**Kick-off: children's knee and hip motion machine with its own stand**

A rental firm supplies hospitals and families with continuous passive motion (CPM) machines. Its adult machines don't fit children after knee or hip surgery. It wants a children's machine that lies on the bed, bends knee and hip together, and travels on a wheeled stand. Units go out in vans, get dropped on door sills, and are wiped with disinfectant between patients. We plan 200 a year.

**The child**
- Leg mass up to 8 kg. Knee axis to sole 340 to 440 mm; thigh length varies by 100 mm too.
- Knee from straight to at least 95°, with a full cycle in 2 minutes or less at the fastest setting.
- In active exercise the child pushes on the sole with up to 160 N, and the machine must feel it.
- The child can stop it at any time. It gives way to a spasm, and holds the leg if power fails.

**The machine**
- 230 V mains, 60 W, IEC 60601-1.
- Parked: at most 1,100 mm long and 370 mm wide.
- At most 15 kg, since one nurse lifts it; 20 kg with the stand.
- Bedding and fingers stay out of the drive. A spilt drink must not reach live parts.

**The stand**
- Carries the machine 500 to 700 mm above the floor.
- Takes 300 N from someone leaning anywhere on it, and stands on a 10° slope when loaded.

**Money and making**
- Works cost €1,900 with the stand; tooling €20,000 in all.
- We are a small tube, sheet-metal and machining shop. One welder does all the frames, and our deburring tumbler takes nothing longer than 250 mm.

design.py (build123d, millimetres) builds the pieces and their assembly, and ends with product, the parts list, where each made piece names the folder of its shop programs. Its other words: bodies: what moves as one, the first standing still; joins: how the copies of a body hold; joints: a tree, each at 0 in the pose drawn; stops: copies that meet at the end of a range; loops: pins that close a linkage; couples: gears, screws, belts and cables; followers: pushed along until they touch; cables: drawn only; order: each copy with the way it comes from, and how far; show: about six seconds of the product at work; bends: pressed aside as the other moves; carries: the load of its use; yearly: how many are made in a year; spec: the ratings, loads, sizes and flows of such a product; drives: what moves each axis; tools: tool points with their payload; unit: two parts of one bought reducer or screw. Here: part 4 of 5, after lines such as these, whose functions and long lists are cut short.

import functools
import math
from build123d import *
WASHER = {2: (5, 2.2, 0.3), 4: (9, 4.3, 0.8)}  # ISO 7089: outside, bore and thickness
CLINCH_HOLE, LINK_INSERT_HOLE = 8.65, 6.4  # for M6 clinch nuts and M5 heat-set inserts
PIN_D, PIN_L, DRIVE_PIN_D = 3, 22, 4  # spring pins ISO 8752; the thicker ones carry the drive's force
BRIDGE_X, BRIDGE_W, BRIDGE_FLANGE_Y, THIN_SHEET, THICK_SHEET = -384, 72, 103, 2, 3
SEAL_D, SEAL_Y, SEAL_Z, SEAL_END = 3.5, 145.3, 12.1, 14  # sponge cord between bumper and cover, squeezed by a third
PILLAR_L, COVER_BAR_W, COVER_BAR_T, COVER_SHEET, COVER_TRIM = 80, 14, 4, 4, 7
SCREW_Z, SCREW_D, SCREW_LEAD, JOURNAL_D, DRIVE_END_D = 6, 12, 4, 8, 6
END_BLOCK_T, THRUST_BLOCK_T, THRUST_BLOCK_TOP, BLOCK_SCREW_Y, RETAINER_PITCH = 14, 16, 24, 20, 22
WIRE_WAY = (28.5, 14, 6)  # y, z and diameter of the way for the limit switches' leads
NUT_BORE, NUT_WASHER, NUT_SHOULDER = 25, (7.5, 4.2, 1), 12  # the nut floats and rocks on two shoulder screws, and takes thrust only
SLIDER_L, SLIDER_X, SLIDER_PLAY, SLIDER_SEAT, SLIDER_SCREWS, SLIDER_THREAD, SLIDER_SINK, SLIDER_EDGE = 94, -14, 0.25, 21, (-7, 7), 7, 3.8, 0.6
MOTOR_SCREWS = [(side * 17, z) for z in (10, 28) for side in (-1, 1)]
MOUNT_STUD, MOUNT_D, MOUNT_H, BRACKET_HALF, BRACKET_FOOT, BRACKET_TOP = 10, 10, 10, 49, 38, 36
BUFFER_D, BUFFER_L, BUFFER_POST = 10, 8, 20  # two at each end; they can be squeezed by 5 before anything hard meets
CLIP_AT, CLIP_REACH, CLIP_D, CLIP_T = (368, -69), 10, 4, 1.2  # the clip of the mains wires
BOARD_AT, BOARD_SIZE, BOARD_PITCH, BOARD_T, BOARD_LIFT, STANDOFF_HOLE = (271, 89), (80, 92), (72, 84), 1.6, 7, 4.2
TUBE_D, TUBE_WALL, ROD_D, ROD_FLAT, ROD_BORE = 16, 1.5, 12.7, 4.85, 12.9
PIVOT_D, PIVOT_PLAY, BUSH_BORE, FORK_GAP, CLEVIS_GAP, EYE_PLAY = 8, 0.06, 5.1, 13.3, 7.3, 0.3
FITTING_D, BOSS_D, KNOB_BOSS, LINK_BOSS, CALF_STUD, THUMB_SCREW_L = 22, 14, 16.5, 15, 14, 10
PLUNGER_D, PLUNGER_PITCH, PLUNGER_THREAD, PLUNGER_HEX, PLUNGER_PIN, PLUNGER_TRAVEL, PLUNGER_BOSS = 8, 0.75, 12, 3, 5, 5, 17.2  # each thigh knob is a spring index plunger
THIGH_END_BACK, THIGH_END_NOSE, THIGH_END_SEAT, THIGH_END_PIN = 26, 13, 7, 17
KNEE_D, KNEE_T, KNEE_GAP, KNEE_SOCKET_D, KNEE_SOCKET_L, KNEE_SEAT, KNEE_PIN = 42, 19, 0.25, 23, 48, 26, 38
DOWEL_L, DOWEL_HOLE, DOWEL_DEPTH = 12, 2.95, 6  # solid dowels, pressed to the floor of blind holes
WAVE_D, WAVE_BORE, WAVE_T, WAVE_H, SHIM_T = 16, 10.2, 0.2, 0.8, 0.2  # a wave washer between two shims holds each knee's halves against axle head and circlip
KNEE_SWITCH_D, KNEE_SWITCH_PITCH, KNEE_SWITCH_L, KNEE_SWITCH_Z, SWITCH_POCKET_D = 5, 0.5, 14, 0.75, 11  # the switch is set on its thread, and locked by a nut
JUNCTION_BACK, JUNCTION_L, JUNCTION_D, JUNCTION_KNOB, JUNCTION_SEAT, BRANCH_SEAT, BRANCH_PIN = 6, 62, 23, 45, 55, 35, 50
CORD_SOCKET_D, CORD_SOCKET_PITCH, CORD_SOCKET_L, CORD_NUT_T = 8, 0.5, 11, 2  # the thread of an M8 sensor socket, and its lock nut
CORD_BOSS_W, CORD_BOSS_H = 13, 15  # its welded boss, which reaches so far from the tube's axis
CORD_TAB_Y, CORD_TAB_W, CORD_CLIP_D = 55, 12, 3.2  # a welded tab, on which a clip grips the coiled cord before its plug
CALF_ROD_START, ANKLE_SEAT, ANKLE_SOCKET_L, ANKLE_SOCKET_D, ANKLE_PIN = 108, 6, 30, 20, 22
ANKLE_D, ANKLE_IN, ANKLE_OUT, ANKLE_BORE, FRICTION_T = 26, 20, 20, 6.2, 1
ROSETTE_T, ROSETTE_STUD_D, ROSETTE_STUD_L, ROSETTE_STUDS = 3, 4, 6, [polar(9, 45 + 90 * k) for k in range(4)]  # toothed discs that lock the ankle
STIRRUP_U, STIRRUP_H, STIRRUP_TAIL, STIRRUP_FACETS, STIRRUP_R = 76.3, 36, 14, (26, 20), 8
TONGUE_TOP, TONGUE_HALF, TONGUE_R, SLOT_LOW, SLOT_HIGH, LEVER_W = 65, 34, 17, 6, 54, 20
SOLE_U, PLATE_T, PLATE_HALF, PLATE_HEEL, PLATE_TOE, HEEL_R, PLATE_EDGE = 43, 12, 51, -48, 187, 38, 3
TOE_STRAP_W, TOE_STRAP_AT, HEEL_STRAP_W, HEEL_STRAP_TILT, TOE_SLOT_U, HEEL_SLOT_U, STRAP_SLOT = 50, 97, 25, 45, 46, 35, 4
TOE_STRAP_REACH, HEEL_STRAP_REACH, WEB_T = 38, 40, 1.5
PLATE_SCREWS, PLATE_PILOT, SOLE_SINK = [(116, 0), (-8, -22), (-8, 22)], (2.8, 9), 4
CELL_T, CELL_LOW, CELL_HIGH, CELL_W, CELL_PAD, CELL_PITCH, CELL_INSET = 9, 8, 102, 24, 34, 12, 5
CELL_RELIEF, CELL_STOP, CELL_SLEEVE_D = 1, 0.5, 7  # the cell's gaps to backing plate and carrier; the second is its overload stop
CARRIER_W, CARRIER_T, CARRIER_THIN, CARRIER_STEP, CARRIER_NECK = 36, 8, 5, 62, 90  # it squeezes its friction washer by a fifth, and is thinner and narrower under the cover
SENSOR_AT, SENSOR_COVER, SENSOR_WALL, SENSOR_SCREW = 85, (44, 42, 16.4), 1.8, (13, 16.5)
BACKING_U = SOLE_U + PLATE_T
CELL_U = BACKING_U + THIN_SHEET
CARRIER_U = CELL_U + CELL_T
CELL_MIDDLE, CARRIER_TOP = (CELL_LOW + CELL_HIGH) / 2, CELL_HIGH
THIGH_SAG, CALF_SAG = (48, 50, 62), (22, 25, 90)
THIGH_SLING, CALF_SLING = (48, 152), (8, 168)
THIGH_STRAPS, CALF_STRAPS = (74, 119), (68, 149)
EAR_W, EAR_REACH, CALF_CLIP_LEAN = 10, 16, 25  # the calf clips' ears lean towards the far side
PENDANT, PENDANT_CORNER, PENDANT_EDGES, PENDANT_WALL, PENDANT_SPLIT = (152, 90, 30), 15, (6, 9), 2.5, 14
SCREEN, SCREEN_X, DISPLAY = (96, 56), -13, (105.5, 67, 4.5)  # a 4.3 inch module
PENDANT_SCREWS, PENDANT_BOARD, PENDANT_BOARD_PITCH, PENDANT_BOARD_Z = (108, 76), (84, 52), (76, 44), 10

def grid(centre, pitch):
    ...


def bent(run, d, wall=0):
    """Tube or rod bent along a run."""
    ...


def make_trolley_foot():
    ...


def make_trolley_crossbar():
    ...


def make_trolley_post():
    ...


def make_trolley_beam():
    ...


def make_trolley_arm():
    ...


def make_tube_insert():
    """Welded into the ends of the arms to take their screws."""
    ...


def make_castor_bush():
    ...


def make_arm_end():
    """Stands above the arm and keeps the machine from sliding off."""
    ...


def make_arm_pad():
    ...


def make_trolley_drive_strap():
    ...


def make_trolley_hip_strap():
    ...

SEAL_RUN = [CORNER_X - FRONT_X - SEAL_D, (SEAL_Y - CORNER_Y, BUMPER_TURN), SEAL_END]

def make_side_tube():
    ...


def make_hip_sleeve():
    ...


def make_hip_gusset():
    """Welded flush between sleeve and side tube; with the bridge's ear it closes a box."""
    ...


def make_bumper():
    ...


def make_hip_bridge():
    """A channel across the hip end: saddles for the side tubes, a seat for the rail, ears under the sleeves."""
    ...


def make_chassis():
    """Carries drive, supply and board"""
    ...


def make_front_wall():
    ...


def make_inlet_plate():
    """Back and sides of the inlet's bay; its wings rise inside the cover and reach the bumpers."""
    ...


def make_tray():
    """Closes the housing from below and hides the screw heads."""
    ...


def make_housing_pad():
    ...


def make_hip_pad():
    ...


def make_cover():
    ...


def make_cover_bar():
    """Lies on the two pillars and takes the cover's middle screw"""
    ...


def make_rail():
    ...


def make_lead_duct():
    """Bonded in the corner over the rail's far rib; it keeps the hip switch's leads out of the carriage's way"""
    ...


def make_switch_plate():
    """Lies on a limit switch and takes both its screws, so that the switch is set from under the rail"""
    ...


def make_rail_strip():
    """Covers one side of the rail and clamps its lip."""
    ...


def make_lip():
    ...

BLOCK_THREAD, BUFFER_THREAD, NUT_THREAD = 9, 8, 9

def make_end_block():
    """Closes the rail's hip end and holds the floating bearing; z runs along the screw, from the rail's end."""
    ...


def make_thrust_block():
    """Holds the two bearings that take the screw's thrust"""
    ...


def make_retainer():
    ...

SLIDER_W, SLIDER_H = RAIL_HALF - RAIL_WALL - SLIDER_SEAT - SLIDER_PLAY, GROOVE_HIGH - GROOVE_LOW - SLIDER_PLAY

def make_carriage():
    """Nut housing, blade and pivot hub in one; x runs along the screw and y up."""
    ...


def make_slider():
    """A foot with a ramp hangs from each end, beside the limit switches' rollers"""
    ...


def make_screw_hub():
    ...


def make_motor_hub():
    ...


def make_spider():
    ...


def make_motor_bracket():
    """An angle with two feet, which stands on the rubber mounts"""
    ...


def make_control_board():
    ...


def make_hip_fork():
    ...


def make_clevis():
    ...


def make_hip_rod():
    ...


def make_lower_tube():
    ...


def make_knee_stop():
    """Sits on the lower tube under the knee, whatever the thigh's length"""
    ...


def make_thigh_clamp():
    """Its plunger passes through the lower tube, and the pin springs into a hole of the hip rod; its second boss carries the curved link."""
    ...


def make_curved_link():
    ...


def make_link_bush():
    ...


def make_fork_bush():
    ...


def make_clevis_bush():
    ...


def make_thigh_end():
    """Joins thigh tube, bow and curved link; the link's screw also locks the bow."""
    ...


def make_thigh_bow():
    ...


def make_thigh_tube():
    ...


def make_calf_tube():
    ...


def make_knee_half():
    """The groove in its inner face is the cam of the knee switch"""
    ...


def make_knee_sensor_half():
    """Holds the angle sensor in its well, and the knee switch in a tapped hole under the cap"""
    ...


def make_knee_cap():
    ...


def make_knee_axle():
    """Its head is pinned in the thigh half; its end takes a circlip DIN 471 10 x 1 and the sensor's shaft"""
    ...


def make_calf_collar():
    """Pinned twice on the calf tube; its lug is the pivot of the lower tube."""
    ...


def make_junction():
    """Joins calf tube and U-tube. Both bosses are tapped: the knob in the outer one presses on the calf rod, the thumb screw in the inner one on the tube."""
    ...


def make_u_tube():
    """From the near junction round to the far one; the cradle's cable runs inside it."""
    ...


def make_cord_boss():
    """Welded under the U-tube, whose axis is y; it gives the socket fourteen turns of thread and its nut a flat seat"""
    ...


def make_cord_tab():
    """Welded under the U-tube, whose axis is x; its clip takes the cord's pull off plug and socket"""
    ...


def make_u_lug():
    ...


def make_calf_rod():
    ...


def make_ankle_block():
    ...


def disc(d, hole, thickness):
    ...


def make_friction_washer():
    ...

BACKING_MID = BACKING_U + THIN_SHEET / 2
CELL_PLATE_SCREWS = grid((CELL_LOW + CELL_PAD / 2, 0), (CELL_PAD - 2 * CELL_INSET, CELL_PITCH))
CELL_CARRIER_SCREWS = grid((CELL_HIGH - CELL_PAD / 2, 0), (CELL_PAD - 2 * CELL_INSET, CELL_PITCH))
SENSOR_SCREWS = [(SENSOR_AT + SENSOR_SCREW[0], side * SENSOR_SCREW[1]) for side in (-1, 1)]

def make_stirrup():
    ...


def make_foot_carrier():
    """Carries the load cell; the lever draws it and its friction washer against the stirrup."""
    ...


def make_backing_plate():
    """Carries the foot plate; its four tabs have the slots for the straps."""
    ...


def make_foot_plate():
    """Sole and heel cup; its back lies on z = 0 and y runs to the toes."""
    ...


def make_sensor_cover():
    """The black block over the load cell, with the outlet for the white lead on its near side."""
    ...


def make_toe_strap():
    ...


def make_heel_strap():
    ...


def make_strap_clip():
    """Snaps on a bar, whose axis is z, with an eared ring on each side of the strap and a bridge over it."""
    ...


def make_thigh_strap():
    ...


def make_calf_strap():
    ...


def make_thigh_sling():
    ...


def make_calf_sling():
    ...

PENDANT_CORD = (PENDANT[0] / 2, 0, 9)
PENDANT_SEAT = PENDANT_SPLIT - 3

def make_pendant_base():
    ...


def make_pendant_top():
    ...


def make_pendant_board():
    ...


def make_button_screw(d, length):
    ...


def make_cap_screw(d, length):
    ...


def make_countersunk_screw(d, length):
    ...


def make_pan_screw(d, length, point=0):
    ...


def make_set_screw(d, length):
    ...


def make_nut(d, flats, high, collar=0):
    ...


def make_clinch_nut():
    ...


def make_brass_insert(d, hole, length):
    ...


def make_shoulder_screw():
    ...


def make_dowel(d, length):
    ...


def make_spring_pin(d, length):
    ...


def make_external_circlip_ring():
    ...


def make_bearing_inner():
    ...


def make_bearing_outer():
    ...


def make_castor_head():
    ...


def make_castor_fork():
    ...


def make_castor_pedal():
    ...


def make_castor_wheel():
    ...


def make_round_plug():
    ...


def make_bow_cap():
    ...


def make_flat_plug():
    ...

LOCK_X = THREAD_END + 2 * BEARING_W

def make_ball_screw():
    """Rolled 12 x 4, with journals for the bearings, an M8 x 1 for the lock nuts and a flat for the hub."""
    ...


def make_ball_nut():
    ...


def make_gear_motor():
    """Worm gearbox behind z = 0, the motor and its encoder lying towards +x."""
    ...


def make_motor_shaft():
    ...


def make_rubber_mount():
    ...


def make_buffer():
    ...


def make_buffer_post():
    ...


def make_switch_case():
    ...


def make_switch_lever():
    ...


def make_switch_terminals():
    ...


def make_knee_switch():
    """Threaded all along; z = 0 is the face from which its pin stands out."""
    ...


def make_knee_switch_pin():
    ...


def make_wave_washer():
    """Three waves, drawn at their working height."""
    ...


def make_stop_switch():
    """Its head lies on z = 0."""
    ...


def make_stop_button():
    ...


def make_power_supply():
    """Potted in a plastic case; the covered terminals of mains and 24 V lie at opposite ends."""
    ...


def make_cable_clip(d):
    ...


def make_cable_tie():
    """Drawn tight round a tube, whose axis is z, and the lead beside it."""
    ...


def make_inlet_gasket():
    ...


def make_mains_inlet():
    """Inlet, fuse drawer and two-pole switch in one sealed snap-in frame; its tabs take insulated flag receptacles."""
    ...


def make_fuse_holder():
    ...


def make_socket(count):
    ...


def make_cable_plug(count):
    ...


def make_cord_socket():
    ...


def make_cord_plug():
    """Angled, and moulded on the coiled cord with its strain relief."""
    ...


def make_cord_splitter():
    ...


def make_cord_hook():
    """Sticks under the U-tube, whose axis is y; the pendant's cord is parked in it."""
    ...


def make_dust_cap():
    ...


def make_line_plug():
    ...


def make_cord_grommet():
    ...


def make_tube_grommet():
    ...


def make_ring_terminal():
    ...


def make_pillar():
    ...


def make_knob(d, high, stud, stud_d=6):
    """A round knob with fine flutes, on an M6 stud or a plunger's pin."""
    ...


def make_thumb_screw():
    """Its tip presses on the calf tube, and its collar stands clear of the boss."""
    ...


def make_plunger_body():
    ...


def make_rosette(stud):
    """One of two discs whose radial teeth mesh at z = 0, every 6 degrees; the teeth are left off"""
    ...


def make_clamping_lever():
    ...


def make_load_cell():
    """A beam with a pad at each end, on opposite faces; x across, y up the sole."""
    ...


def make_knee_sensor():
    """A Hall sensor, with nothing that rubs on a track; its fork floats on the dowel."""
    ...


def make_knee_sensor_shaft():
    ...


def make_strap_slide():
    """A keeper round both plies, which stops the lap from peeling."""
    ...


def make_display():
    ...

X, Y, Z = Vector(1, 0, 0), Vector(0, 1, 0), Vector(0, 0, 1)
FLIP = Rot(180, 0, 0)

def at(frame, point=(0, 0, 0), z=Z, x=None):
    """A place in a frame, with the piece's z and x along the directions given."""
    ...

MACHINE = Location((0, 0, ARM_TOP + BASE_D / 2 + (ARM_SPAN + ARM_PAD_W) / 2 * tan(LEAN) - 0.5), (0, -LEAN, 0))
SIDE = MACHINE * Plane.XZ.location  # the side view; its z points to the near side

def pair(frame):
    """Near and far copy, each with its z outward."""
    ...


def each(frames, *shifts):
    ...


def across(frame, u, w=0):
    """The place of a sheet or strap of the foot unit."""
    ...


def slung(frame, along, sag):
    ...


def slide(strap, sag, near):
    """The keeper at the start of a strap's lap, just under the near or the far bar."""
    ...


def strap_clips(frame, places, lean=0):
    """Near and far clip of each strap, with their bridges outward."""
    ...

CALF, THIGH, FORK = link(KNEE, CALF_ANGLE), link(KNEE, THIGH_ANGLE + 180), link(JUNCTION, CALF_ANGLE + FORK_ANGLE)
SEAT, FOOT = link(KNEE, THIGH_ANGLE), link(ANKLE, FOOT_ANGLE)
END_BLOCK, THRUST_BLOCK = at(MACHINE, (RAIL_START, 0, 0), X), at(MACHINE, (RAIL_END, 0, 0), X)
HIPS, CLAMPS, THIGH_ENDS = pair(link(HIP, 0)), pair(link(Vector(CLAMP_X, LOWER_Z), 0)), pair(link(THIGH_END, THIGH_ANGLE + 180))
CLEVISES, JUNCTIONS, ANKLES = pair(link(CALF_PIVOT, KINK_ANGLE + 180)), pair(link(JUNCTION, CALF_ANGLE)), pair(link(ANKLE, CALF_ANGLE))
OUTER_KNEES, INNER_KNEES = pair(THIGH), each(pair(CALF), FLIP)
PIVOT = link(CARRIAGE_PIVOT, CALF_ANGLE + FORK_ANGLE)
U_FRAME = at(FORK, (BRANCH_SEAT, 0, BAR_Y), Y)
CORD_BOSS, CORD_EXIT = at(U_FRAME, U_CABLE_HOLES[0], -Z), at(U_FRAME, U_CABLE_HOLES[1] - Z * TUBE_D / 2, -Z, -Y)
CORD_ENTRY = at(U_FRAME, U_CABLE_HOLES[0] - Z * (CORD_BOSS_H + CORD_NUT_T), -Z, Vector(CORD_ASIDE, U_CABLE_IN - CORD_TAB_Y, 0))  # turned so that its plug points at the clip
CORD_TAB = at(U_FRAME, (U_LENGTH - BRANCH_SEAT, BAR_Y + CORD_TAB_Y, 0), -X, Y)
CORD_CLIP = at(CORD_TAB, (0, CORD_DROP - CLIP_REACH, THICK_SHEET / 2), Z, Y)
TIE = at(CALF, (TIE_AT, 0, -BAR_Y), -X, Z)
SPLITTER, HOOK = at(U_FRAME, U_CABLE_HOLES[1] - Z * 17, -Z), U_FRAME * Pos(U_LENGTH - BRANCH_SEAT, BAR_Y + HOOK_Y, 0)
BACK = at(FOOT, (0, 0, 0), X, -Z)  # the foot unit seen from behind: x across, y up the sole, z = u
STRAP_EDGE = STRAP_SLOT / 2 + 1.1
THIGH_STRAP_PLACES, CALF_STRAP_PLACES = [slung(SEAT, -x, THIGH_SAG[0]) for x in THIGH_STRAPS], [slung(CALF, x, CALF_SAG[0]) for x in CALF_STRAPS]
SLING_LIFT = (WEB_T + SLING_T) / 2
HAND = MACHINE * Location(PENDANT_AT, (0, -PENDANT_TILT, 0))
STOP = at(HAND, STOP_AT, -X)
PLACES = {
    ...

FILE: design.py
    "Junction screw": each(JUNCTIONS, FLIP * Pos(JUNCTION_KNOB, 0, TUBE_D / 2 + THUMB_SCREW_L)),
    "Calf knob": each(JUNCTIONS, Pos(JUNCTION_KNOB, 0, ROD_FLAT + CALF_STUD)),
    "U tube": [U_FRAME],
    "Tube grommet": [CORD_EXIT, THRUST_BLOCK * Pos(*WIRE_WAY[:2], THRUST_BLOCK_T)],
    "Cord boss": [CORD_BOSS],
    "Cord nut": [CORD_BOSS * Pos(0, 0, CORD_BOSS_H)],
    "Cord tab": [CORD_TAB],
    "Cord clip": [CORD_CLIP],
    "Cord clip screw": [CORD_CLIP * Pos(0, 0, 2 * CLIP_T)],
    "Cable tie": [TIE],
    "Cord socket": [CORD_ENTRY],
    "Cord plug": [CORD_ENTRY],
    "Cord splitter": [SPLITTER],
    "Cord hook": [HOOK],
    "U lug": [PIVOT * Pos(0, 0, side * (FORK_GAP + THICK_SHEET) / 2) for side in (1, -1)],
    "Tube pin": each(OUTER_KNEES, Pos(KNEE_PIN, 0, 0)) + each(THIGH_ENDS, Pos(-THIGH_END_PIN, 0, 0)) + each(pair(CALF), Pos(KNEE_PIN, 0, 0)) + each(pair(FORK), Pos(BRANCH_PIN, 0, 0)),
    "Ankle pin": each(ANKLES, Pos(-ANKLE_PIN, 0, 0)),
    "Calf rod": each(pair(CALF), Pos(CALF_ROD_START, 0, 0)),
    "Ankle block": ANKLES,
    "Ankle knob": each(ANKLES, Pos(0, 0, ANKLE_OUT)),
    "Ankle rosette": each(ANKLES, Pos(0, 0, -ANKLE_IN - ROSETTE_T)),
    "Stirrup rosette": each(pair(FOOT), FLIP * Pos(0, 0, ANKLE_IN + ROSETTE_T)),
    "Friction washer": [BACK * Pos(0, LEVER_W, CARRIER_U + CARRIER_T)],
    "Stirrup": [across(FOOT, STIRRUP_U)],
    "Clinch nut": each(ANKLES, FLIP * Pos(0, 0, ANKLE_IN + 2 * ROSETTE_T + THICK_SHEET)),
    "Foot carrier": [BACK * Pos(0, 0, CARRIER_U)],
    "Lever washer": [BACK * Pos(0, LEVER_W, STIRRUP_U + THICK_SHEET / 2)],
    "Clamping lever": [BACK * Pos(0, LEVER_W, STIRRUP_U + THICK_SHEET / 2 + 1.6) * Rot(0, 0, -90)],
    "Load cell": [BACK * Pos(0, CELL_MIDDLE, CELL_U)],
    "Cell sleeve": [BACK * Pos(y, w, SOLE_U + SOLE_SINK) for w, y in CELL_PLATE_SCREWS],
    "Cell washer": [BACK * Pos(y, w, SOLE_U + SOLE_SINK) * FLIP for w, y in CELL_PLATE_SCREWS],
    "Cell screw": [BACK * Pos(y, w, SOLE_U + SOLE_SINK - WASHER[4][2]) * FLIP for w, y in CELL_PLATE_SCREWS],
    "Carrier screw": [BACK * Pos(y, w, CARRIER_U + CARRIER_THIN) for w, y in CELL_CARRIER_SCREWS],
    "Backing plate": [across(FOOT, BACKING_MID)],
    "Foot plate": [BACK * Pos(0, 0, BACKING_U) * Rot(0, 180, 0)],
    "Foot plate screw": [BACK * Pos(y, w, CELL_U) for w, y in PLATE_SCREWS],
    "Sensor cover": [BACK * Pos(0, SENSOR_AT, CELL_U)],
    "Sensor cover screw": [BACK * Pos(y, w, SOLE_U + SOLE_SINK) * FLIP for w, y in SENSOR_SCREWS],
    "Line plug": [BACK * Pos(0, -STIRRUP_H / 2 - 12, CARRIER_U + 2)],
    "Toe strap": [across(FOOT, TOE_SLOT_U, TOE_STRAP_AT) * Pos(0, TOE_STRAP_REACH + STRAP_EDGE, 0) * FLIP],
    "Heel strap": [across(FOOT, HEEL_SLOT_U) * Rot(HEEL_STRAP_TILT, 0, 0) * Pos(0, HEEL_STRAP_REACH + STRAP_EDGE, 0) * FLIP],
    "Thigh strap": THIGH_STRAP_PLACES,
    "Calf strap": CALF_STRAP_PLACES,
    "Strap clip": strap_clips(SEAT, [-x for x in THIGH_STRAPS]) + strap_clips(CALF, CALF_STRAPS, CALF_CLIP_LEAN),
    "Strap slide": [slide(strap, THIGH_SAG, False) for strap in THIGH_STRAP_PLACES] + [slide(strap, CALF_SAG, True) for strap in CALF_STRAP_PLACES],
    "Thigh sling": [slung(SEAT, -sum(THIGH_SLING) / 2, THIGH_SAG[0] - SLING_LIFT)],
    "Calf sling": [slung(CALF, sum(CALF_SLING) / 2, CALF_SAG[0] - SLING_LIFT)],
    "Pendant base": [HAND],
    "Pendant top": [HAND],
    "Pendant board": [HAND * Pos(0, 0, PENDANT_BOARD_Z)],
    "Pendant board screw": [HAND * Pos(x, y, PENDANT_BOARD_Z + BOARD_T) for x, y in grid((0, 0), PENDANT_BOARD_PITCH)],
    "Pendant screw": [HAND * Pos(x, y, PENDANT_SEAT) * FLIP for x, y in grid((0, 0), PENDANT_SCREWS)],
    "Display": [HAND * Pos(SCREEN_X, 0, PENDANT[2] - PENDANT_WALL)],
    "Cord grommet": [at(HAND, PENDANT_CORD, X)],
    "Stop switch": [STOP],
    "Stop button": [STOP],
    "Stop nut": [STOP * FLIP * Pos(0, 0, PENDANT_WALL)],
}
PLACES["Bearing outer"], PLACES["Thrust outer"] = PLACES["Bearing inner"], PLACES["Thrust inner"]
PLACES["Slider screw"] = each(PLACES["Slider"], *[Pos(x, 0, SLIDER_W - SLIDER_SINK) for x in SLIDER_SCREWS])


def copies(name, piece):
    return [place * piece for place in PLACES[name]]


if __name__ == "__main__":
    assembly = Compound(children=[
        *copies("Trolley foot", make_trolley_foot()),  # Trolley foot
        *copies("Trolley crossbar", make_trolley_crossbar()),  # Trolley crossbar
        *copies("Trolley post", make_trolley_post()),  # Trolley post
        *copies("Trolley beam", make_trolley_beam()),  # Trolley beam
        *copies("Trolley arm", make_trolley_arm()),  # Trolley arm
        *copies("Tube insert", make_tube_insert()),  # Tube insert
        *copies("Castor bush", make_castor_bush()),  # Castor bush
        *copies("Arm end", make_arm_end()),  # Arm end
        *copies("Arm pad", make_arm_pad()),  # Arm pad
        *copies("Trolley drive strap", make_trolley_drive_strap()),  # Trolley drive strap
        *copies("Trolley hip strap", make_trolley_hip_strap()),  # Trolley hip strap
        *copies("Side tube", make_side_tube()),  # Side tube
        *copies("Hip sleeve", make_hip_sleeve()),  # Hip sleeve
        *copies("Bumper", make_bumper()),  # Bumper
        *copies("Hip bridge", make_hip_bridge()),  # Hip bridge
        *copies("Chassis", make_chassis()),  # Chassis
        *copies("Front wall", make_front_wall()),  # Front wall
        *copies("Inlet plate", make_inlet_plate()),  # Inlet plate
        *copies("Tray", make_tray()),  # Tray
        *copies("Cover", make_cover()),  # Cover
        *copies("Housing pad", make_housing_pad()),  # Housing pad
        *copies("Hip pad", make_hip_pad()),  # Hip pad
        *copies("Cover bar", make_cover_bar()),  # Cover bar
        *copies("Retainer", make_retainer()),  # Retainer
        *copies("Motor bracket", make_motor_bracket()),  # Motor bracket
        *copies("Rail", make_rail()),  # Rail
        *copies("Rail strip", make_rail_strip()),  # Rail strip
        *copies("Lip", make_lip()),  # Lip
        *copies("End block", make_end_block()),  # End block
        *copies("Carriage", make_carriage()),  # Carriage
        *copies("Thrust block", make_thrust_block()),  # Thrust block
        *copies("Screw hub", make_screw_hub()),  # Screw hub
        *copies("Motor hub", make_motor_hub()),  # Motor hub
        *copies("Slider", make_slider()),  # Slider
        *copies("Spider", make_spider()),  # Spider
        *copies("Friction washer", make_friction_washer()),  # Friction washer
        *copies("Control board", make_control_board()),  # Control board
        *copies("Pendant board", make_pendant_board()),  # Pendant board
        *copies("Hip fork", make_hip_fork()),  # Hip fork
        *copies("Hip rod", make_hip_rod()),  # Hip rod
        *copies("Lower tube", make_lower_tube()),  # Lower tube
        *copies("Clevis", make_clevis()),  # Clevis
        *copies("Curved link", make_curved_link()),  # Curved link
        *copies("Thigh bow", make_thigh_bow()),  # Thigh bow
        *copies("Thigh tube", make_thigh_tube()),  # Thigh tube
        *copies("Knee axle", make_knee_axle()),  # Knee axle
        *copies("Calf tube", make_calf_tube()),  # Calf tube
        *copies("U tube", make_u_tube()),  # U tube
        *copies("U lug", make_u_lug()),  # U lug
        *copies("Calf rod", make_calf_rod()),  # Calf rod
        *copies("Stirrup", make_stirrup()),  # Stirrup
        *copies("Foot carrier", make_foot_carrier()),  # Foot carrier
        *copies("Backing plate", make_backing_plate()),  # Backing plate
        *copies("Link bush", make_link_bush()),  # Link bush
        *copies("Fork bush", make_fork_bush()),  # Fork bush
        *copies("Clevis bush", make_clevis_bush()),  # Clevis bush
        *copies("Thigh clamp", make_thigh_clamp()),  # Thigh clamp
        *copies("Thigh end", make_thigh_end()),  # Thigh end
        *copies("Knee half", make_knee_half()),  # Knee half
        *copies("Knee sensor half", make_knee_sensor_half()),  # Knee sensor half
        *copies("Knee cap", make_knee_cap()),  # Knee cap
        *copies("Calf collar", make_calf_collar()),  # Calf collar
        *copies("Junction", make_junction()),  # Junction
        *copies("Ankle block", make_ankle_block()),  # Ankle block
        *copies("Foot plate", make_foot_plate()),  # Foot plate
        *copies("Sensor cover", make_sensor_cover()),  # Sensor cover
        *copies("Pendant base", make_pendant_base()),  # Pendant base
        *copies("Pendant top", make_pendant_top()),  # Pendant top
        *copies("Toe strap", make_toe_strap()),  # Toe strap
        *copies("Heel strap", make_heel_strap()),  # Heel strap
        *copies("Thigh strap", make_thigh_strap()),  # Thigh strap
        *copies("Calf strap", make_calf_strap()),  # Calf strap
        *copies("Thigh sling", make_thigh_sling()),  # Thigh sling
        *copies("Calf sling", make_calf_sling()),  # Calf sling
        *copies("Hip gusset", make_hip_gusset()),  # Hip gusset
        *copies("Knee stop", make_knee_stop()),  # Knee stop
        *copies("Switch plate", make_switch_plate()),  # Switch plate
        *copies("Cord boss", make_cord_boss()),  # Cord boss
        *copies("Cord tab", make_cord_tab()),  # Cord tab
        *copies("Strap clip", make_strap_clip()),  # Strap clip
        *copies("Castor head", make_castor_head()),  # Castor head
        *copies("Castor fork", make_castor_fork()),  # Castor fork
        *copies("Castor pedal", make_castor_pedal()),  # Castor pedal
        *copies("Castor wheel", make_castor_wheel()),  # Castor wheel
        *copies("Foot plug", make_flat_plug()),  # Foot plug
        *copies("Tube plug", make_round_plug()),  # Tube plug
        *copies("Housing seal", bent(SEAL_RUN, SEAL_D)),  # Housing seal
        *copies("Arm screw", make_button_screw(4, 18)),  # Arm screw
        *copies("Cover screw", make_button_screw(4, 14)),  # Cover screw
        *copies("Cover middle screw", make_button_screw(4, 8)),  # Cover middle screw
        *copies("Tray screw", make_button_screw(3, 8)),  # Tray screw
        *copies("Strip screw", make_button_screw(3, 8)),  # Strip screw
        *copies("Retainer screw", make_button_screw(3, 8)),  # Retainer screw
        *copies("Port screw", make_pan_screw(4.2, 25, point=True)),  # Port screw
        *copies("Base screw", make_button_screw(4, 10)),  # Base screw
        *copies("Base washer", disc(*WASHER[4])),  # Base washer
        *copies("Cover pillar", make_pillar()),  # Cover pillar
        *copies("Bearing inner", make_bearing_inner()),  # Bearing inner
        *copies("Bearing outer", make_bearing_outer()),  # Bearing outer
        *copies("Thrust inner", make_bearing_inner()),  # Thrust inner
        *copies("Thrust outer", make_bearing_outer()),  # Thrust outer
        *copies("Ball screw", make_ball_screw()),  # Ball screw
        *copies("Ball nut", make_ball_nut()),  # Ball nut
        *copies("Nut screw", make_shoulder_screw()),  # Nut screw
        *copies("Nut washer", disc(*NUT_WASHER)),  # Nut washer
        *copies("Slider screw", make_cap_screw(3, 12)),  # Slider screw
        *copies("Screw lock nut", make_nut(8, 13, 4)),  # Screw lock nut
        *copies("Screw hub screw", make_set_screw(4, 8)),  # Screw hub screw
        *copies("Motor hub screw", make_set_screw(4, 8)),  # Motor hub screw
        *copies("Gear motor", make_gear_motor()),  # Gear motor
        *copies("Motor shaft", make_motor_shaft()),  # Motor shaft
        *copies("Motor screw", make_button_screw(4, 8)),  # Motor screw
        *copies("Mount nut", make_nut(4, 7, 3.2, 1.8)),  # Mount nut
        *copies("Rubber mount", make_rubber_mount()),  # Rubber mount
        *copies("Buffer post", make_buffer_post()),  # Buffer post
        *copies("Hip buffer", make_buffer()),  # Hip buffer
        *copies("Housing buffer", make_buffer()),  # Housing buffer
        *copies("Lead duct", make_lead_duct()),  # Lead duct
        *copies("Limit switch", make_switch_case()),  # Limit switch
        *copies("Switch lever", make_switch_lever()),  # Switch lever

        *copies("Switch terminals", make_switch_terminals()),  # Switch terminals
        *copies("Tube grommet", make_tube_grommet()),  # Tube grommet
        *copies("Switch screw", make_pan_screw(2, 12)),  # Switch screw
        *copies("Switch washer", disc(*WASHER[2])),  # Switch washer
        *copies("Power supply", make_power_supply()),  # Power supply
        *copies("Supply screw", make_button_screw(3, 8)),  # Supply screw
        *copies("Mains clip", make_cable_clip(CLIP_D)),  # Mains clip
        *copies("Clip screw", make_button_screw(4, 6)),  # Clip screw
        *copies("Board standoff", disc(4.2, 3, THICK_SHEET + BOARD_LIFT)),  # Board standoff
        *copies("Board screw", make_button_screw(3, 8)),  # Board screw
        *copies("Mains inlet", make_mains_inlet()),  # Mains inlet
        *copies("Inlet gasket", make_inlet_gasket()),  # Inlet gasket
        *copies("Fuse holder", make_fuse_holder()),  # Fuse holder
        *copies("Panel nut", make_nut(12, 14, 2)),  # Panel nut
        *copies("Socket", make_socket(7)),  # Socket
        *copies("Cable plug", make_cable_plug(7)),  # Cable plug
        *copies("Pendant socket", make_socket(5)),  # Pendant socket
        *copies("Pendant plug", make_cable_plug(5)),  # Pendant plug
        *copies("Cord socket", make_cord_socket()),  # Cord socket
        *copies("Cord nut", make_nut(CORD_SOCKET_D, 10, CORD_NUT_T)),  # Cord nut
        *copies("Cord plug", make_cord_plug()),  # Cord plug
        *copies("Cord clip", make_cable_clip(CORD_CLIP_D)),  # Cord clip
        *copies("Cord clip screw", make_button_screw(4, 6)),  # Cord clip screw
        *copies("Cable tie", make_cable_tie()),  # Cable tie
        *copies("Cord splitter", make_cord_splitter()),  # Cord splitter
        *copies("Cord hook", make_cord_hook()),  # Cord hook
        *copies("Dust cap", make_dust_cap()),  # Dust cap
        *copies("Earth screw", make_button_screw(4, 14)),  # Earth screw
        *copies("Toothed washer", disc(8, 4.3, 0.5)),  # Toothed washer
        *copies("Earth washer", disc(7.6, 4.1, 0.9)),  # Earth washer
        *copies("Earth terminal", make_ring_terminal()),  # Earth terminal
        *copies("Earth nut", make_nut(4, 7, 3.2)),  # Earth nut
        *copies("Bow cap", make_bow_cap()),  # Bow cap
        *copies("Fork pin", make_spring_pin(DRIVE_PIN_D, 26)),  # Fork pin
        *copies("Tube pin", make_spring_pin(PIN_D, PIN_L)),  # Tube pin
        *copies("Collar pin", make_spring_pin(DRIVE_PIN_D, PIN_L)),  # Collar pin
        *copies("Ankle pin", make_spring_pin(PIN_D, 20)),  # Ankle pin
        *copies("Knee dowel", make_dowel(PIN_D, DOWEL_L)),  # Knee dowel
        *copies("Plunger body", make_plunger_body()),  # Plunger body
        *copies("Thigh knob", make_knob(21, 13, PLUNGER_HEX + PLUNGER_THREAD + PLUNGER_TRAVEL, PLUNGER_PIN)),  # Thigh knob
        *copies("Calf knob", make_knob(29, 13, CALF_STUD)),  # Calf knob
        *copies("Ankle knob", make_knob(30, 21, 55)),  # Ankle knob
        *copies("Ankle rosette", make_rosette(ROSETTE_STUD_L)),  # Ankle rosette
        *copies("Stirrup rosette", make_rosette(THICK_SHEET)),  # Stirrup rosette
        *copies("Link insert", make_brass_insert(5, LINK_INSERT_HOLE, 6)),  # Link insert
        *copies("Link washer", disc(10, 5.3, 1)),  # Link washer
        *copies("Upper link screw", make_button_screw(5, 18)),  # Upper link screw
        *copies("Lower link screw", make_button_screw(5, 12)),  # Lower link screw
        *copies("Pivot screw", make_button_screw(5, 30)),  # Pivot screw
        *copies("Pivot washer", disc(10, 5.3, 1)),  # Pivot washer
        *copies("Clevis screw", make_button_screw(5, 22)),  # Clevis screw
        *copies("Pivot nut", make_nut(5, 8, 4.7, 1.5)),  # Pivot nut
        *copies("Knee cap screw", make_countersunk_screw(3, 10)),  # Knee cap screw
        *copies("Knee shim", disc(WAVE_D, WAVE_BORE, SHIM_T)),  # Knee shim
        *copies("Knee spring", make_wave_washer()),  # Knee spring
        *copies("Knee circlip", make_external_circlip_ring()),  # Knee circlip
        *copies("Knee sensor", make_knee_sensor()),  # Knee sensor
        *copies("Knee sensor shaft", make_knee_sensor_shaft()),  # Knee sensor shaft
        *copies("Knee switch", make_knee_switch()),  # Knee switch
        *copies("Knee switch pin", make_knee_switch_pin()),  # Knee switch pin
        *copies("Knee switch nut", make_nut(KNEE_SWITCH_D, 7, 2)),  # Knee switch nut
        *copies("Junction screw", make_thumb_screw()),  # Junction screw
        *copies("Clinch nut", make_clinch_nut()),  # Clinch nut
        *copies("Lever washer", disc(12, 6.4, 1.6)),  # Lever washer
        *copies("Clamping lever", make_clamping_lever()),  # Clamping lever
        *copies("Load cell", make_load_cell()),  # Load cell
        *copies("Cell screw", make_button_screw(4, 18)),  # Cell screw
        *copies("Cell sleeve", disc(CELL_SLEEVE_D, 4.3, PLATE_T - SOLE_SINK)),  # Cell sleeve
        *copies("Cell washer", disc(*WASHER[4])),  # Cell washer
        *copies("Carrier screw", make_countersunk_screw(4, 12)),  # Carrier screw
        *copies("Foot plate screw", make_pan_screw(3.5, 9.5, point=True)),  # Foot plate screw
        *copies("Sensor cover screw", make_pan_screw(2.9, 16, point=True)),  # Sensor cover screw
        *copies("Line plug", make_line_plug()),  # Line plug
        *copies("Strap slide", make_strap_slide()),  # Strap slide
        *copies("Pendant board screw", make_pan_screw(2.9, 9.5, point=True)),  # Pendant board screw
        *copies("Pendant screw", make_pan_screw(2.9, 9.5, point=True)),  # Pendant screw
        *copies("Display", make_display()),  # Display
        *copies("Cord grommet", make_cord_grommet()),  # Cord grommet
        *copies("Stop switch", make_stop_switch()),  # Stop switch
        *copies("Stop button", make_stop_button()),  # Stop button
        *copies("Stop nut", make_nut(12, 14, 3)),  # Stop nut
    ])


def standard(name, finish="stainless steel"):
    return {"bought": name, "finish": finish}


def unit(name, material, finish, grams, *threads):
    return {"bought": name, "material": material, "finish": finish, "grams": grams, **({"threads": list(threads)} if threads else {})}


def made(name, material, finish):
    return {"folder": name.lower().replace(" ", "_"), "material": material, "finish": finish}


def thread(male, d, pitch, start, end, x=0, y=0):
    return {"male": male, "d": d, "pitch": pitch, "from": [x, y, start], "to": [x, y, end]}


CASTOR_NAME = "swivel castor 50 x 18, stem M8 x 15, brake, 40 kg"
SCREW_NAME = "ball screw and nut 12 x 4, thread 620 long, ends machined, 8.8 kN"
MOTOR_NAME = "worm gear motor 24 V 45 W, 30 to 1, 150 rpm, 1.5 N m, self-locking, with Hall encoder"
SWITCH_NAME = "subminiature microswitch with lever, roller, 20 x 10, 5 A, solder"
KNEE_SWITCH_NAME = "sealed plunger switch M5 x 0.5 x 14, normally closed, opens at 0.8 of 2.8 travel, 24 V 20 mA, with leads"
STOP_NAME = "panel push button 12 mm, latching, normally closed, red, 36 V 2 A, IP65"
PLUNGER_NAME = "mini index plunger M8 x 0.75, pin 5, travel 5, knob 21, with spring and rest position"
THRUST_NAME = "angular contact ball bearing 708, 8 x 22 x 7, of a matched and preloaded pair"
BUFFER = unit("rubber buffer 10 x 8 on an M3 stud, 70 Shore A", "steel and rubber", "black rubber", 1.5, thread(True, 3, 0.5, 0, -6))
SENSOR_NAME = "Hall angle sensor 13 mm with steel fork, 180 degrees from a taught zero, 3.3 V 12 mA, ratiometric, linear to 0.5%, 10 million cycles, knurled shaft 4 x 8"
MADE_OF = [
    ("mild steel S235", "#a9abad paint", ["Trolley foot", "Trolley crossbar", "Trolley post", "Trolley beam", "Trolley arm", "Tube insert", "Castor bush"]),
    ("ABS", "#33497f plastic", ["Arm end"]),
    ("TPU", "#6478b0 plastic", ["Arm pad"]),
    ("mild steel S235", "#f0f0ec paint", ["Side tube", "Hip sleeve", "Bumper", "Hip bridge", "Chassis", "Front wall", "Inlet plate", "Hip gusset"]),
    ("ABS V0", "#f2f2ef plastic", ["Tray", "Cover"]),
    ("rubber EPDM", "black rubber", ["Housing pad", "Hip pad"]),
    ("mild steel S235", "zinc steel", ["Cover bar", "Retainer", "Motor bracket", "Switch plate"]),
    ("aluminium 6063-T6", "#f0f0ec paint", ["Rail", "Rail strip"]),
    ("silicone", "#e9e6d2 plastic", ["Lip"]),
    ("aluminium 6061-T6", "#f0f0ec paint", ["End block", "Carriage"]),
    ("aluminium 6061-T6", "aluminium", ["Thrust block", "Screw hub", "Motor hub"]),
    ("aluminium 6061-T6", "black anodised aluminium", ["Junction"]),
    ("acetal (POM)", "white plastic", ["Slider"]),
    ("rubber NBR", "black rubber", ["Spider", "Friction washer", "Knee stop"]),
    ("FR4", "green", ["Control board", "Pendant board"]),
    ("stainless steel 304", "stainless steel", ["Hip fork", "Hip rod", "Lower tube", "Clevis", "Curved link", "Thigh bow", "Thigh tube", "Knee axle", "Calf tube", "U tube", "U lug", "Calf rod", "Stirrup", "Foot carrier", "Backing plate",
                                                "Cord boss", "Cord tab"]),
    ("brass C360", "brass", ["Link bush", "Fork bush", "Clevis bush"]),
    ("acetal (POM)", "black plastic", ["Thigh clamp", "Thigh end", "Knee half", "Knee sensor half", "Knee cap", "Calf collar", "Ankle block"]),
    ("ABS", "#e8e6d0 plastic", ["Foot plate"]),
    ("PA12", "black plastic", ["Sensor cover", "Pendant base", "Pendant top"]),
    ("PA6", "black plastic", ["Strap clip"]),
    ("fabric", "black fabric", ["Toe strap", "Heel strap", "Thigh strap", "Calf strap", "Trolley drive strap", "Trolley hip strap"]),
    ("fabric", "#6f9be8 fabric", ["Thigh sling", "Calf sling"]),
]
BOUGHT = {
    "Castor head": unit(CASTOR_NAME, "zinc steel", "zinc steel", 34, thread(True, 8, 1.25, 0, 15)),
    "Castor fork": unit(CASTOR_NAME, "zinc steel", "zinc steel", 72),
    "Castor pedal": unit(CASTOR_NAME, "pa6", "black plastic", 4),
    "Castor wheel": unit(CASTOR_NAME, "rubber", "grey rubber", 32),
    "Foot plug": unit("tube end plug for tube 35 x 15 x 2", "polyethylene", "black plastic", 2.5),
    "Tube plug": unit("tube end plug for tube dia. 25 x 1-2.5", "polyethylene", "black plastic", 2.9),
    "Housing seal": unit("silicone sponge cord 3.5, cut to length", "silicone foam", "#f0f0ec rubber", 0.8),
    "Arm screw": standard("ISO7380 M4x18"),
    "Cover screw": standard("ISO7380 M4x14"),
    "Cover middle screw": standard("ISO7380 M4x8"),
    "Tray screw": standard("ISO7380 M3x8"),
    "Strip screw": standard("ISO7380 M3x8"),
    "Retainer screw": standard("ISO7380 M3x8"),
    "Port screw": standard("TAPPING 4.2x25"),
    "Base screw": standard("ISO7380 M4x10"),
    "Base washer": standard("ISO7089 M4"),
    "Cover pillar": unit("hexagon standoff M4 x 80, female-female, 7 across flats, brass", "brass", "brass", 26, thread(False, 4, 0.7, 0, 10), thread(False, 4, 0.7, PILLAR_L, PILLAR_L - 10)),
    "Bearing inner": standard("BEARING 608"),
    "Bearing outer": standard("BEARING 608"),
    "Thrust inner": unit(THRUST_NAME, "bearing steel", "bright steel", 4),
    "Thrust outer": unit(THRUST_NAME, "bearing steel", "bright steel", 8),
    "Ball screw": unit(SCREW_NAME, "bearing steel", "bright steel", 520, thread(True, 8, 1, LOCK_X - 1, LOCK_X + 9)),
    "Ball nut": unit(SCREW_NAME, "bearing steel", "grey steel", 137),
    "Nut screw": unit("shoulder screw 4 x 12, thread M3 x 6, 12.9", "alloy steel", "blackened steel", 2.3, thread(True, 3, 0.5, -NUT_SHOULDER, -NUT_SHOULDER - 6)),
    "Nut washer": unit("washer 4.2 x 7.5 x 1, polyurethane, 70 Shore D", "polyurethane", "#d9c27a plastic", 0.04),
    "Slider screw": standard("ISO4762 M3x12"),
    "Screw lock nut": standard("ISO4035 M8x1"),
    "Screw hub screw": standard("ISO4026 M4x8"),
    "Motor hub screw": standard("ISO4026 M4x8"),
    "Gear motor": unit(MOTOR_NAME, "steel and zinc", "grey zinc steel", 620, *[thread(False, 4, 0.7, 0, 8, y, z - SCREW_Z) for y, z in MOTOR_SCREWS]),
    "Motor shaft": unit(MOTOR_NAME, "steel C45", "steel", 12),
    "Motor screw": standard("ISO7380 M4x8"),
    "Mount nut": standard("ISO10511 M4"),
    "Rubber mount": unit("rubber buffer mount 10 x 10 M4, two studs 10 mm", "steel and rubber", "black rubber", 3.7, thread(True, 4, 0.7, 0, -MOUNT_STUD), thread(True, 4, 0.7, MOUNT_H, MOUNT_H + MOUNT_STUD)),
    "Buffer post": unit("hexagon standoff M3 x 20, male-female, 5.5 across flats, steel", "zinc steel", "zinc steel", 4, thread(True, 3, 0.5, 0, -6), thread(False, 3, 0.5, BUFFER_POST, BUFFER_POST - BUFFER_THREAD)),
    "Hip buffer": BUFFER,
    "Housing buffer": BUFFER,
    "Lead duct": unit("rigid PVC square tube 6 x 6 x 1, cut to length", "pvc", "grey plastic", 16),
    "Limit switch": unit(SWITCH_NAME, "pbt", "black plastic", 1.3),
    "Switch lever": unit(SWITCH_NAME, "stainless steel 301", "stainless steel", 0.25),
    "Switch terminals": unit(SWITCH_NAME, "brass", "silver-plated", 0.28),
    "Tube grommet": unit("cable bush for a 6 mm hole, gripping a 3.5 mm cable", "rubber", "black rubber", 0.2),
    "Switch screw": standard("ISO7045 M2x12"),
    "Switch washer": standard("ISO7089 M2"),
    "Power supply": unit("encapsulated medical power supply 100-240 V to 24 V 60 W, 2.5 A, IEC 60601-1, 2 x MOPP, class II, covered terminals, 109 x 52 x 33.5", "pbt", "black plastic", 230),
    "Supply screw": standard("ISO7380 M3x8"),
    "Mains clip": unit("cable P-clip 4 mm, nylon, for an M4 screw", "pa6", "white plastic", 0.6),
    "Clip screw": standard("ISO7380 M4x6"),
    "Board standoff": standard("STANDOFF M3x10"),
    "Board screw": standard("ISO7380 M3x8"),
    "Mains inlet": unit("IEC appliance inlet with switch and fuse 5 x 20 F 2 A, C14, 10 A, snap-in, 3 mm, IP54 with booted rocker and plug seal", "pa6", "black plastic", 28),
    "Inlet gasket": unit("panel gasket for a switched C14 inlet, silicone sponge 1.5", "silicone foam", "black rubber", 0.2),
    "Fuse holder": unit("panel fuse holder with fuse 5 x 20 F 2 A, 250 V, M12, insulated tabs, IP67 with its panel seal", "pa6", "black plastic", 6, thread(True, 12, 1, 0, -10)),
    "Panel nut": unit("panel nut M12 x 1, 14 across flats", "brass", "nickel", 1, thread(False, 12, 1, 0, 2)),
    "Socket": unit("GX aviation connector, 12 mm panel socket, 7 pins, 125 V, 3 A", "zinc alloy, nickel plated", "nickel", 6, thread(True, 12, 1, 0, 9.5)),
    "Cable plug": unit("GX aviation plug GX12-7, 7 contacts, moulded on its cable, 125 V, 3 A", "zinc alloy and pvc", "black plastic", 12, thread(False, 12, 1, 4.5, 9.5)),
    "Pendant socket": unit("GX aviation connector, 12 mm panel socket, 5 pins, 125 V, 5 A", "zinc alloy, nickel plated", "nickel", 6, thread(True, 12, 1, 0, 9.5)),
    "Pendant plug": unit("GX aviation plug GX12-5, 5 contacts, moulded on its cable, 125 V, 5 A", "zinc alloy and pvc", "black plastic", 12, thread(False, 12, 1, 4.5, 9.5)),
    "Cord socket": unit("M8 sensor panel socket, 6 pins, thread M8 x 0.5, with leads, 30 V, 1.5 A", "brass", "nickel", 3, thread(True, CORD_SOCKET_D, CORD_SOCKET_PITCH, 0, -CORD_SOCKET_L), thread(True, 8, 1, 2, 9)),
    "Cord nut": unit("panel nut M8 x 0.5, 10 across flats", "brass", "nickel", 0.6, thread(False, CORD_SOCKET_D, CORD_SOCKET_PITCH, 0, CORD_NUT_T)),
    "Cord clip": unit("cable P-clip 3.2 mm, nylon, for an M4 screw", "pa6", "black plastic", 0.5),
    "Cord clip screw": standard("ISO7380 M4x6"),
    "Cable tie": unit("black nylon cable tie, 2.5 wide, cut off", "pa6", "black plastic", 0.2),
    "Cord plug": unit("M8 sensor plug, angled, 6 contacts, moulded on its cable, 30 V, 1.5 A", "brass and pvc", "black plastic", 5, thread(False, 8, 1, 3, 9)),
    "Cord splitter": unit("Y splitter, moulded on its cables", "pvc", "black plastic", 1),
    "Cord hook": unit("self-adhesive cable clip for a 4 mm cord, saddle for tube 16", "pa6", "black plastic", 0.7),
    "Dust cap": unit("dust cap for GX12, on a tether", "pvc", "black plastic", 1),
    "Earth screw": standard("ISO7380 M4x14"),
    "Toothed washer": unit("toothed lock washer M4, DIN 6798 A, 4.3 x 8 x 0.5", "zinc steel", "zinc steel", 0.14),
    "Earth washer": unit("spring lock washer M4, DIN 127 B, 4.1 x 7.6 x 0.9", "zinc steel", "zinc steel", 0.19),
    "Earth terminal": unit("ring terminal M4 for 1.5 mm2", "copper", "tin", 0.8),
    "Earth nut": standard("ISO4032 M4"),
    "Bow cap": unit("tube end plug with ribs for tube dia. 10 x 1-1.5, head 15 x 6", "polyethylene", "black plastic", 1.2),
    "Fork pin": unit("slotted spring pin ISO 8752 4 x 26", "spring steel", "stainless steel", 1.5),
    "Tube pin": unit("slotted spring pin ISO 8752 3 x 22", "spring steel", "blackened steel", 0.75),
    "Collar pin": unit("slotted spring pin ISO 8752 4 x 22", "spring steel", "blackened steel", 1.3),
    "Ankle pin": unit("slotted spring pin ISO 8752 3 x 20", "spring steel", "blackened steel", 0.7),
    "Knee dowel": standard("ISO2338 3x12"),
    "Plunger body": unit(PLUNGER_NAME, "stainless steel 303", "stainless steel", 4.5, thread(True, PLUNGER_D, PLUNGER_PITCH, 0, -PLUNGER_THREAD)),
    "Thigh knob": unit(PLUNGER_NAME, "pa6 and steel", "black plastic", 8),
    "Calf knob": unit("fluted knob 29 with stud M6 x 14", "pa6 and steel", "black plastic", 13, thread(True, 6, 1, 0, -CALF_STUD)),
    "Ankle knob": unit("fluted knob 30 with stud M6 x 55", "pa6 and steel", "black plastic", 26, thread(True, 6, 1, -35, -55)),
    "Ankle rosette": unit("serrated locking plate 26 x 3, 60 teeth, with four knurled studs 4 x 6", "sintered stainless steel", "blackened steel", 13),
    "Stirrup rosette": unit("serrated locking plate 26 x 3, 60 teeth, with four knurled studs 4 x 3", "sintered stainless steel", "blackened steel", 12),
    "Link insert": unit("heat-set insert M5 x 6, knurl 7.1, for a hole of 6.4", "brass", "brass", 0.7, thread(False, 5, 0.8, 0, -6)),
    "Link washer": standard("ISO7089 M5"),
    "Upper link screw": standard("ISO7380 M5x18"),
    "Lower link screw": standard("ISO7380 M5x12"),
    "Pivot screw": standard("ISO7380 M5x30"),
    "Pivot washer": standard("ISO7089 M5"),
    "Clevis screw": standard("ISO7380 M5x22"),
    "Pivot nut": standard("ISO7040 M5"),
    "Knee cap screw": standard("ISO10642 M3x10"),
    "Knee shim": unit("shim ring DIN 988 10 x 16 x 0.2, stainless", "stainless steel 304", "stainless steel", 0.19),
    "Knee spring": unit("wave spring washer 10 x 16 x 0.2, for 10 mm shaft, 30 N", "spring steel", "bright steel", 0.19) | {"flexible": True},  # 1.23 high when free
    "Knee circlip": unit("shaft circlip DIN 471 10 x 1, groove 9.6 x 1.1", "spring steel", "blackened spring steel", 0.427),
    "Knee sensor": unit(SENSOR_NAME, "pbt and steel", "black plastic", 2.5),
    "Knee sensor shaft": unit(SENSOR_NAME, "stainless steel 303", "stainless steel", 1),
    "Knee switch": unit(KNEE_SWITCH_NAME, "stainless steel 303", "stainless steel", 1.5, thread(True, KNEE_SWITCH_D, KNEE_SWITCH_PITCH, 0, KNEE_SWITCH_L)),
    "Knee switch pin": unit(KNEE_SWITCH_NAME, "hardened stainless steel", "stainless steel", 0.1),
    "Knee switch nut": unit("panel nut M5 x 0.5, 7 across flats", "brass", "nickel", 0.4, thread(False, KNEE_SWITCH_D, KNEE_SWITCH_PITCH, 0, 2)),
    "Junction screw": unit("thumb screw M6 x 10 with collar, head 13", "pa6 and steel", "black plastic", 6, thread(True, 6, 1, 0, -THUMB_SCREW_L)),
    "Clinch nut": unit("hardened self-clinching nut M6 for stainless sheet, type SP", "hardened stainless steel", "stainless steel", 2.3, thread(False, 6, 1, 4, -0.9)),
    "Lever washer": standard("ISO7089 M6"),
    "Clamping lever": unit("flat clamping lever M6 x 12, lever 45 mm, zinc", "zinc die casting", "black powder coat", 30, thread(True, 6, 1, 0, -12)),
    "Load cell": unit("single-point load cell 500 N, 2 mV/V, 94 x 24 x 9", "aluminium", "aluminium", 46, *[thread(False, 4, 0.7, 0, CELL_T, y, w - CELL_MIDDLE) for w, y in CELL_PLATE_SCREWS + CELL_CARRIER_SCREWS]),
    "Cell screw": standard("ISO7380 M4x18"),
    "Cell sleeve": unit("spacer sleeve 7 x 4.3 x 8, stainless", "stainless steel 304", "stainless steel", 1.5),
    "Cell washer": standard("ISO7089 M4"),
    "Carrier screw": standard("ISO10642 M4x12"),
    "Foot plate screw": standard("TAPPING 3.5x9.5"),
    "Sensor cover screw": standard("TAPPING 2.9x16"),
    "Line plug": unit("line plug and socket, 4 pins, 2.5 mm pitch", "pa6", "#c8b43c plastic", 2),
    "Strap slide": unit("strap keeper for two plies of 30 mm webbing", "acetal", "black plastic", 0.8),
    "Pendant board screw": standard("TAPPING 2.9x9.5"),
    "Pendant screw": standard("TAPPING 2.9x9.5"),
    "Display": unit("touch display module 4.3 inch, 800 x 480, serial, 5 V 1.2 W", "glass", "#7b7d84 plastic", 62),
    "Cord grommet": unit("strain relief bush, clamping a 4 mm cable, hole 7", "rubber", "black rubber", 1),
    "Stop switch": unit(STOP_NAME, "brass", "nickel", 8, thread(True, 12, 0.75, 0, -12)),
    "Stop button": unit(STOP_NAME, "pbt", "#c0281e plastic", 0.4),
    "Stop nut": unit("panel nut M12 x 0.75, 14 across flats", "brass", "nickel", 1.4, thread(False, 12, 0.75, 0, 3)),
}
PIECES = {name: made(name, material, finish) for material, finish, group in MADE_OF for name in group} | BOUGHT
PIECES["Lip"]["flexible"] = True


def every(*pieces):
    """All copies of these pieces."""
    return [copy for piece in pieces for copy in some(piece, *range(1, len(PLACES[piece]) + 1))]


def some(piece, *numbers):
    return [f"{piece}-{number}" for number in numbers]


def side(number, *pieces):
    """The near (1) or the far (2) copy of these pieces."""
    return [f"{piece}-{number}" for piece in pieces]


def spot(frame, *point):
    return [round(v, 3) for v in (frame * Pos(*point)).position]


def way(frame, direction):
    return [round(v, 6) for v in (frame * Pos(direction)).position - frame.position]


def place_of(copy):
    piece, number = copy.rsplit("-", 1)
    return PLACES[piece][int(number) - 1]


def joined(how, firsts, seconds):
    """Joins between two lists of copies; the shorter list is shared out in equal runs."""
    count = max(len(firsts), len(seconds))
    return [[firsts[k * len(firsts) // count], seconds[k * len(seconds) // count], how] for k in range(count)]


def put(pieces, direction=Z, travel=40, frame=None):
    """Steps that bring copies in from a direction of their own, or of a frame."""
    steps = {}
    for copy in pieces:
        steps.setdefault(tuple(round(v, 4) + 0 for v in way(frame or place_of(copy), direction)), []).append(copy)
    return [{"put": group, "from": list(line), "travel": travel} for line, group in steps.items()]


def group(name, first, *steps):
    return [{"group": name, "steps": [{"put": first}, *(step for run in steps for step in run)]}]


def moved(pieces, frame, *moves):
    """A step that brings copies in by several straight moves, given from their place outward."""
    return [{"put": pieces, "path": [way(frame, Vector(move)) for move in moves]}]


ACROSS, ALONG = way(SIDE, Z), way(MACHINE, X)
SIDES = {1: "near", 2: "far"}
CORNERS = range(1, 5)

BODIES = {
    "frame": [],
    "rotor": every("Ball screw", "Bearing inner", "Thrust inner", "Screw lock nut", "Screw hub", "Screw hub screw", "Spider", "Motor hub", "Motor hub screw", "Motor shaft"),
    "carriage": every("Carriage", "Ball nut", "Nut screw", "Nut washer", "Slider", "Slider screw"),
    "calf": every("Calf tube", "Calf collar", "Junction", "Junction screw", "Calf knob", "U tube", "U lug", "Pivot washer", "Knee sensor half", "Knee sensor", "Calf strap", "Calf sling",
                  "Knee switch", "Knee switch nut", "Collar pin", "Cord boss", "Cord nut", "Cord socket", "Cord plug", "Cord tab", "Cord clip", "Cord clip screw", "Cord splitter", "Cord hook", "Cable tie")
    + some("Tube grommet", 1) + some("Knee half", 3) + some("Knee cap", 3, 4) + some("Knee cap screw", 5, 6, 7, 8) + some("Knee dowel", 3) + some("Tube pin", 5, 6, 7, 8)
    + some("Knee shim", 3, 4) + some("Strap clip", 5, 6, 7, 8) + some("Strap slide", 3, 4) + some("Fork bush", 3) + some("Pivot screw", 3) + some("Pivot nut", 3),
    "thigh": every("Thigh tube", "Thigh end", "Thigh bow", "Bow cap", "Knee axle", "Knee spring", "Knee circlip", "Knee sensor shaft", "Upper link screw", "Thigh strap", "Thigh sling")
    + some("Knee cap screw", 1, 2, 3, 4) + some("Tube pin", 1, 2, 3, 4) + some("Strap clip", 1, 2, 3, 4)
    + [copy for k in SIDES for copy in side(k, "Knee half", "Knee cap", "Knee dowel", "Knee shim", "Link insert", "Link bush", "Link washer", "Strap slide")],
    **{f"{name} hip rod": side(k, "Hip rod") for k, name in SIDES.items()},
    **{f"{name} lower tube": side(k, "Lower tube", "Clevis", "Clevis bush", "Clevis screw", "Thigh clamp", "Plunger body", "Knee stop", "Lower link screw")
       + side(k + 2, "Link insert", "Link bush", "Link washer") + side(k + 3, "Pivot nut") for k, name in SIDES.items()},
    **{f"{name} thigh knob": side(k, "Thigh knob") for k, name in SIDES.items()},
    **{f"{name} link": side(k, "Curved link") for k, name in SIDES.items()},
    **{f"{name} calf rod": side(k, "Calf rod", "Ankle block", "Ankle pin", "Ankle rosette") for k, name in SIDES.items()},
    "stirrup": every("Stirrup", "Ankle knob", "Clinch nut", "Stirrup rosette"),
    "foot": every("Foot carrier", "Carrier screw", "Lever washer", "Clamping lever", "Load cell", "Cell screw", "Cell washer", "Cell sleeve", "Backing plate", "Foot plate", "Foot plate screw", "Sensor cover",
                  "Sensor cover screw", "Line plug", "Toe strap", "Heel strap", "Friction washer"),
    "pendant": every("Pendant base", "Pendant top", "Pendant board", "Pendant board screw", "Pendant screw", "Display", "Cord grommet", "Stop switch", "Stop nut"),
    "stop button": every("Stop button"),
    "knee switch pin": every("Knee switch pin"),
    **{f"switch lever {k}": side(k, "Switch lever") for k in (1, 2)},
    **{f"castor {k}": side(k, "Castor fork", "Castor pedal") for k in CORNERS},
    **{f"wheel {k}": side(k, "Castor wheel") for k in CORNERS},
}

# Every screw in the drive, on the limit switches, on the curved links and inside the junctions gets thread-locker; the other pivots and the rubber mounts have lock nuts.
JOINS = [
    *joined("weld", every("Trolley crossbar"), every("Trolley foot", "Trolley post")),  # all round; the bead fills the groove between each sawn end and the foot's round corners
    *joined("weld", every("Trolley foot"), every("Castor bush")),
    *joined("weld", every("Trolley beam"), every("Trolley arm", "Trolley post")),
    *joined("weld", every("Trolley arm"), every("Tube insert")),
    *joined("glue", every("Trolley arm"), every("Arm pad")),
    *joined("tie", every("Trolley beam", "Side tube", "Trolley beam", "Side tube"), every("Trolley drive strap", "Trolley hip strap")),
    *joined("press", every("Trolley foot"), every("Foot plug")),
    *joined("rests", every("Rail", "Housing pad"), every("Arm pad")),  # the whole machine rests on both arms, with its side tubes too
    *joined("weld", every("Chassis"), every("Front wall", "Inlet plate", "Side tube", "Bumper")),
    *joined("weld", every("Front wall"), every("Side tube")),
    *joined("weld", every("Hip bridge"), every("Side tube", "Hip sleeve")),
    *joined("weld", every("Hip gusset", "Hip gusset"), every("Side tube", "Hip sleeve")),
    *joined("glue", every("Bumper"), every("Housing seal")),
    *joined("press", every("Side tube", "Hip sleeve", "Bumper", "Bumper", "Side tube"), every("Tube plug")),
    *joined("glue", every("Tray", "Hip bridge"), every("Housing pad", "Hip pad")),
    *joined("press", every("Chassis"), every("Board standoff")),  # self-clinching
    *joined("snap", every("Mains inlet"), every("Inlet plate")),
    *joined("press", every("Hip fork"), every("Fork pin")),
    *joined("press", every("Ball screw"), every("Bearing inner", "Thrust inner")),
    *joined("glue", every("Rail"), every("Lead duct")),  # with elastic adhesive, since the duct grows more than the rail when warm
    *joined("weld", every("Lower tube"), every("Clevis")),
    *joined("press", every("Lower tube"), every("Thigh clamp")),  # the plunger passes through both and locks them
    *joined("glue", every("Lower tube"), every("Knee stop")),
    *joined("press", every("Thigh end", "Thigh clamp"), every("Link insert")),  # knurled and set in hot
    *joined("press", every("Thigh tube", "Thigh tube"), some("Knee half", 1, 2) + every("Thigh end")),
    *joined("press", every("Thigh bow"), every("Thigh end", "Bow cap")),
    *joined("press", every("Calf tube"), some("Knee half", 3) + every("Knee sensor half")),
    *joined("glue", every("Calf tube", "U tube", "U tube"), every("Junction", "Junction")),  # retaining compound; screw and pin lock them too
    *joined("weld", every("U tube"), every("U lug", "Cord boss", "Cord tab")),
    *joined("tie", every("Cable tie"), some("Calf tube", 2)),
    *joined("glue", every("U tube", "Thrust block"), every("Tube grommet")),
    *joined("glue", every("U tube"), every("Cord hook")),
    *joined("press", every("Calf rod"), every("Ankle block")),
    *joined("press", every("Thigh tube", "Thigh tube", "Calf tube", "U tube", "U tube"), every("Tube pin")),
    *joined("press", some("Knee half", 1, 2) + every("Thigh end") + some("Knee half", 3) + every("Knee sensor half", "Junction"), every("Tube pin")),
    *joined("press", every("Calf tube"), every("Collar pin")),
    *joined("press", every("Calf rod", "Ankle block"), every("Ankle pin", "Ankle pin")),
    *joined("press", every("Ankle block", "Stirrup", "Stirrup"), every("Ankle rosette", "Stirrup rosette")),
    *joined("press", some("Knee half", 1, 2) + every("Knee sensor half"), every("Knee dowel")),
    *joined("snap", every("Knee circlip"), every("Knee axle")),
    *joined("press", some("Knee axle", 2), every("Knee sensor shaft")),
    *joined("press", every("Stirrup"), every("Clinch nut")),  # self-clinching, and drawn into the sheet by the knobs
    *joined("glue", every("Foot carrier"), every("Friction washer")),
    *joined("sew", every("Thigh sling", "Calf sling"), every("Thigh strap", "Calf strap")),
    *joined("sew", every("Thigh strap", "Calf strap"), every("Strap slide")),
    *joined("tie", every("Thigh strap", "Calf strap"), some("Thigh tube", 1, 1) + some("Calf tube", 1, 1)),
    *joined("tie", every("Thigh strap", "Calf strap"), some("Thigh tube", 2, 2) + some("Calf tube", 2, 2)),
    *joined("snap", every("Strap clip"), every("Thigh tube", "Thigh tube", "Calf tube", "Calf tube")),
    *joined("tie", every("Toe strap", "Heel strap"), every("Backing plate")),
    *joined("glue", every("Display"), every("Pendant top")),
    *joined("snap", every("Cord grommet"), every("Pendant base")),
]


def hinge(name, on, moves, frame, span=None, **more):
    return {"name": name, "type": "hinge", "on": on, "moves": moves, "at": spot(frame, 0, 0, 0), "axis": ACROSS, **({"range": span} if span else {}), **more}


LENGTHS_SET = {f"{name} thigh length": 0 for name in SIDES.values()}
KNOBS_OPEN = {f"{name} thigh knob": PLUNGER_TRAVEL for name in SIDES.values()}
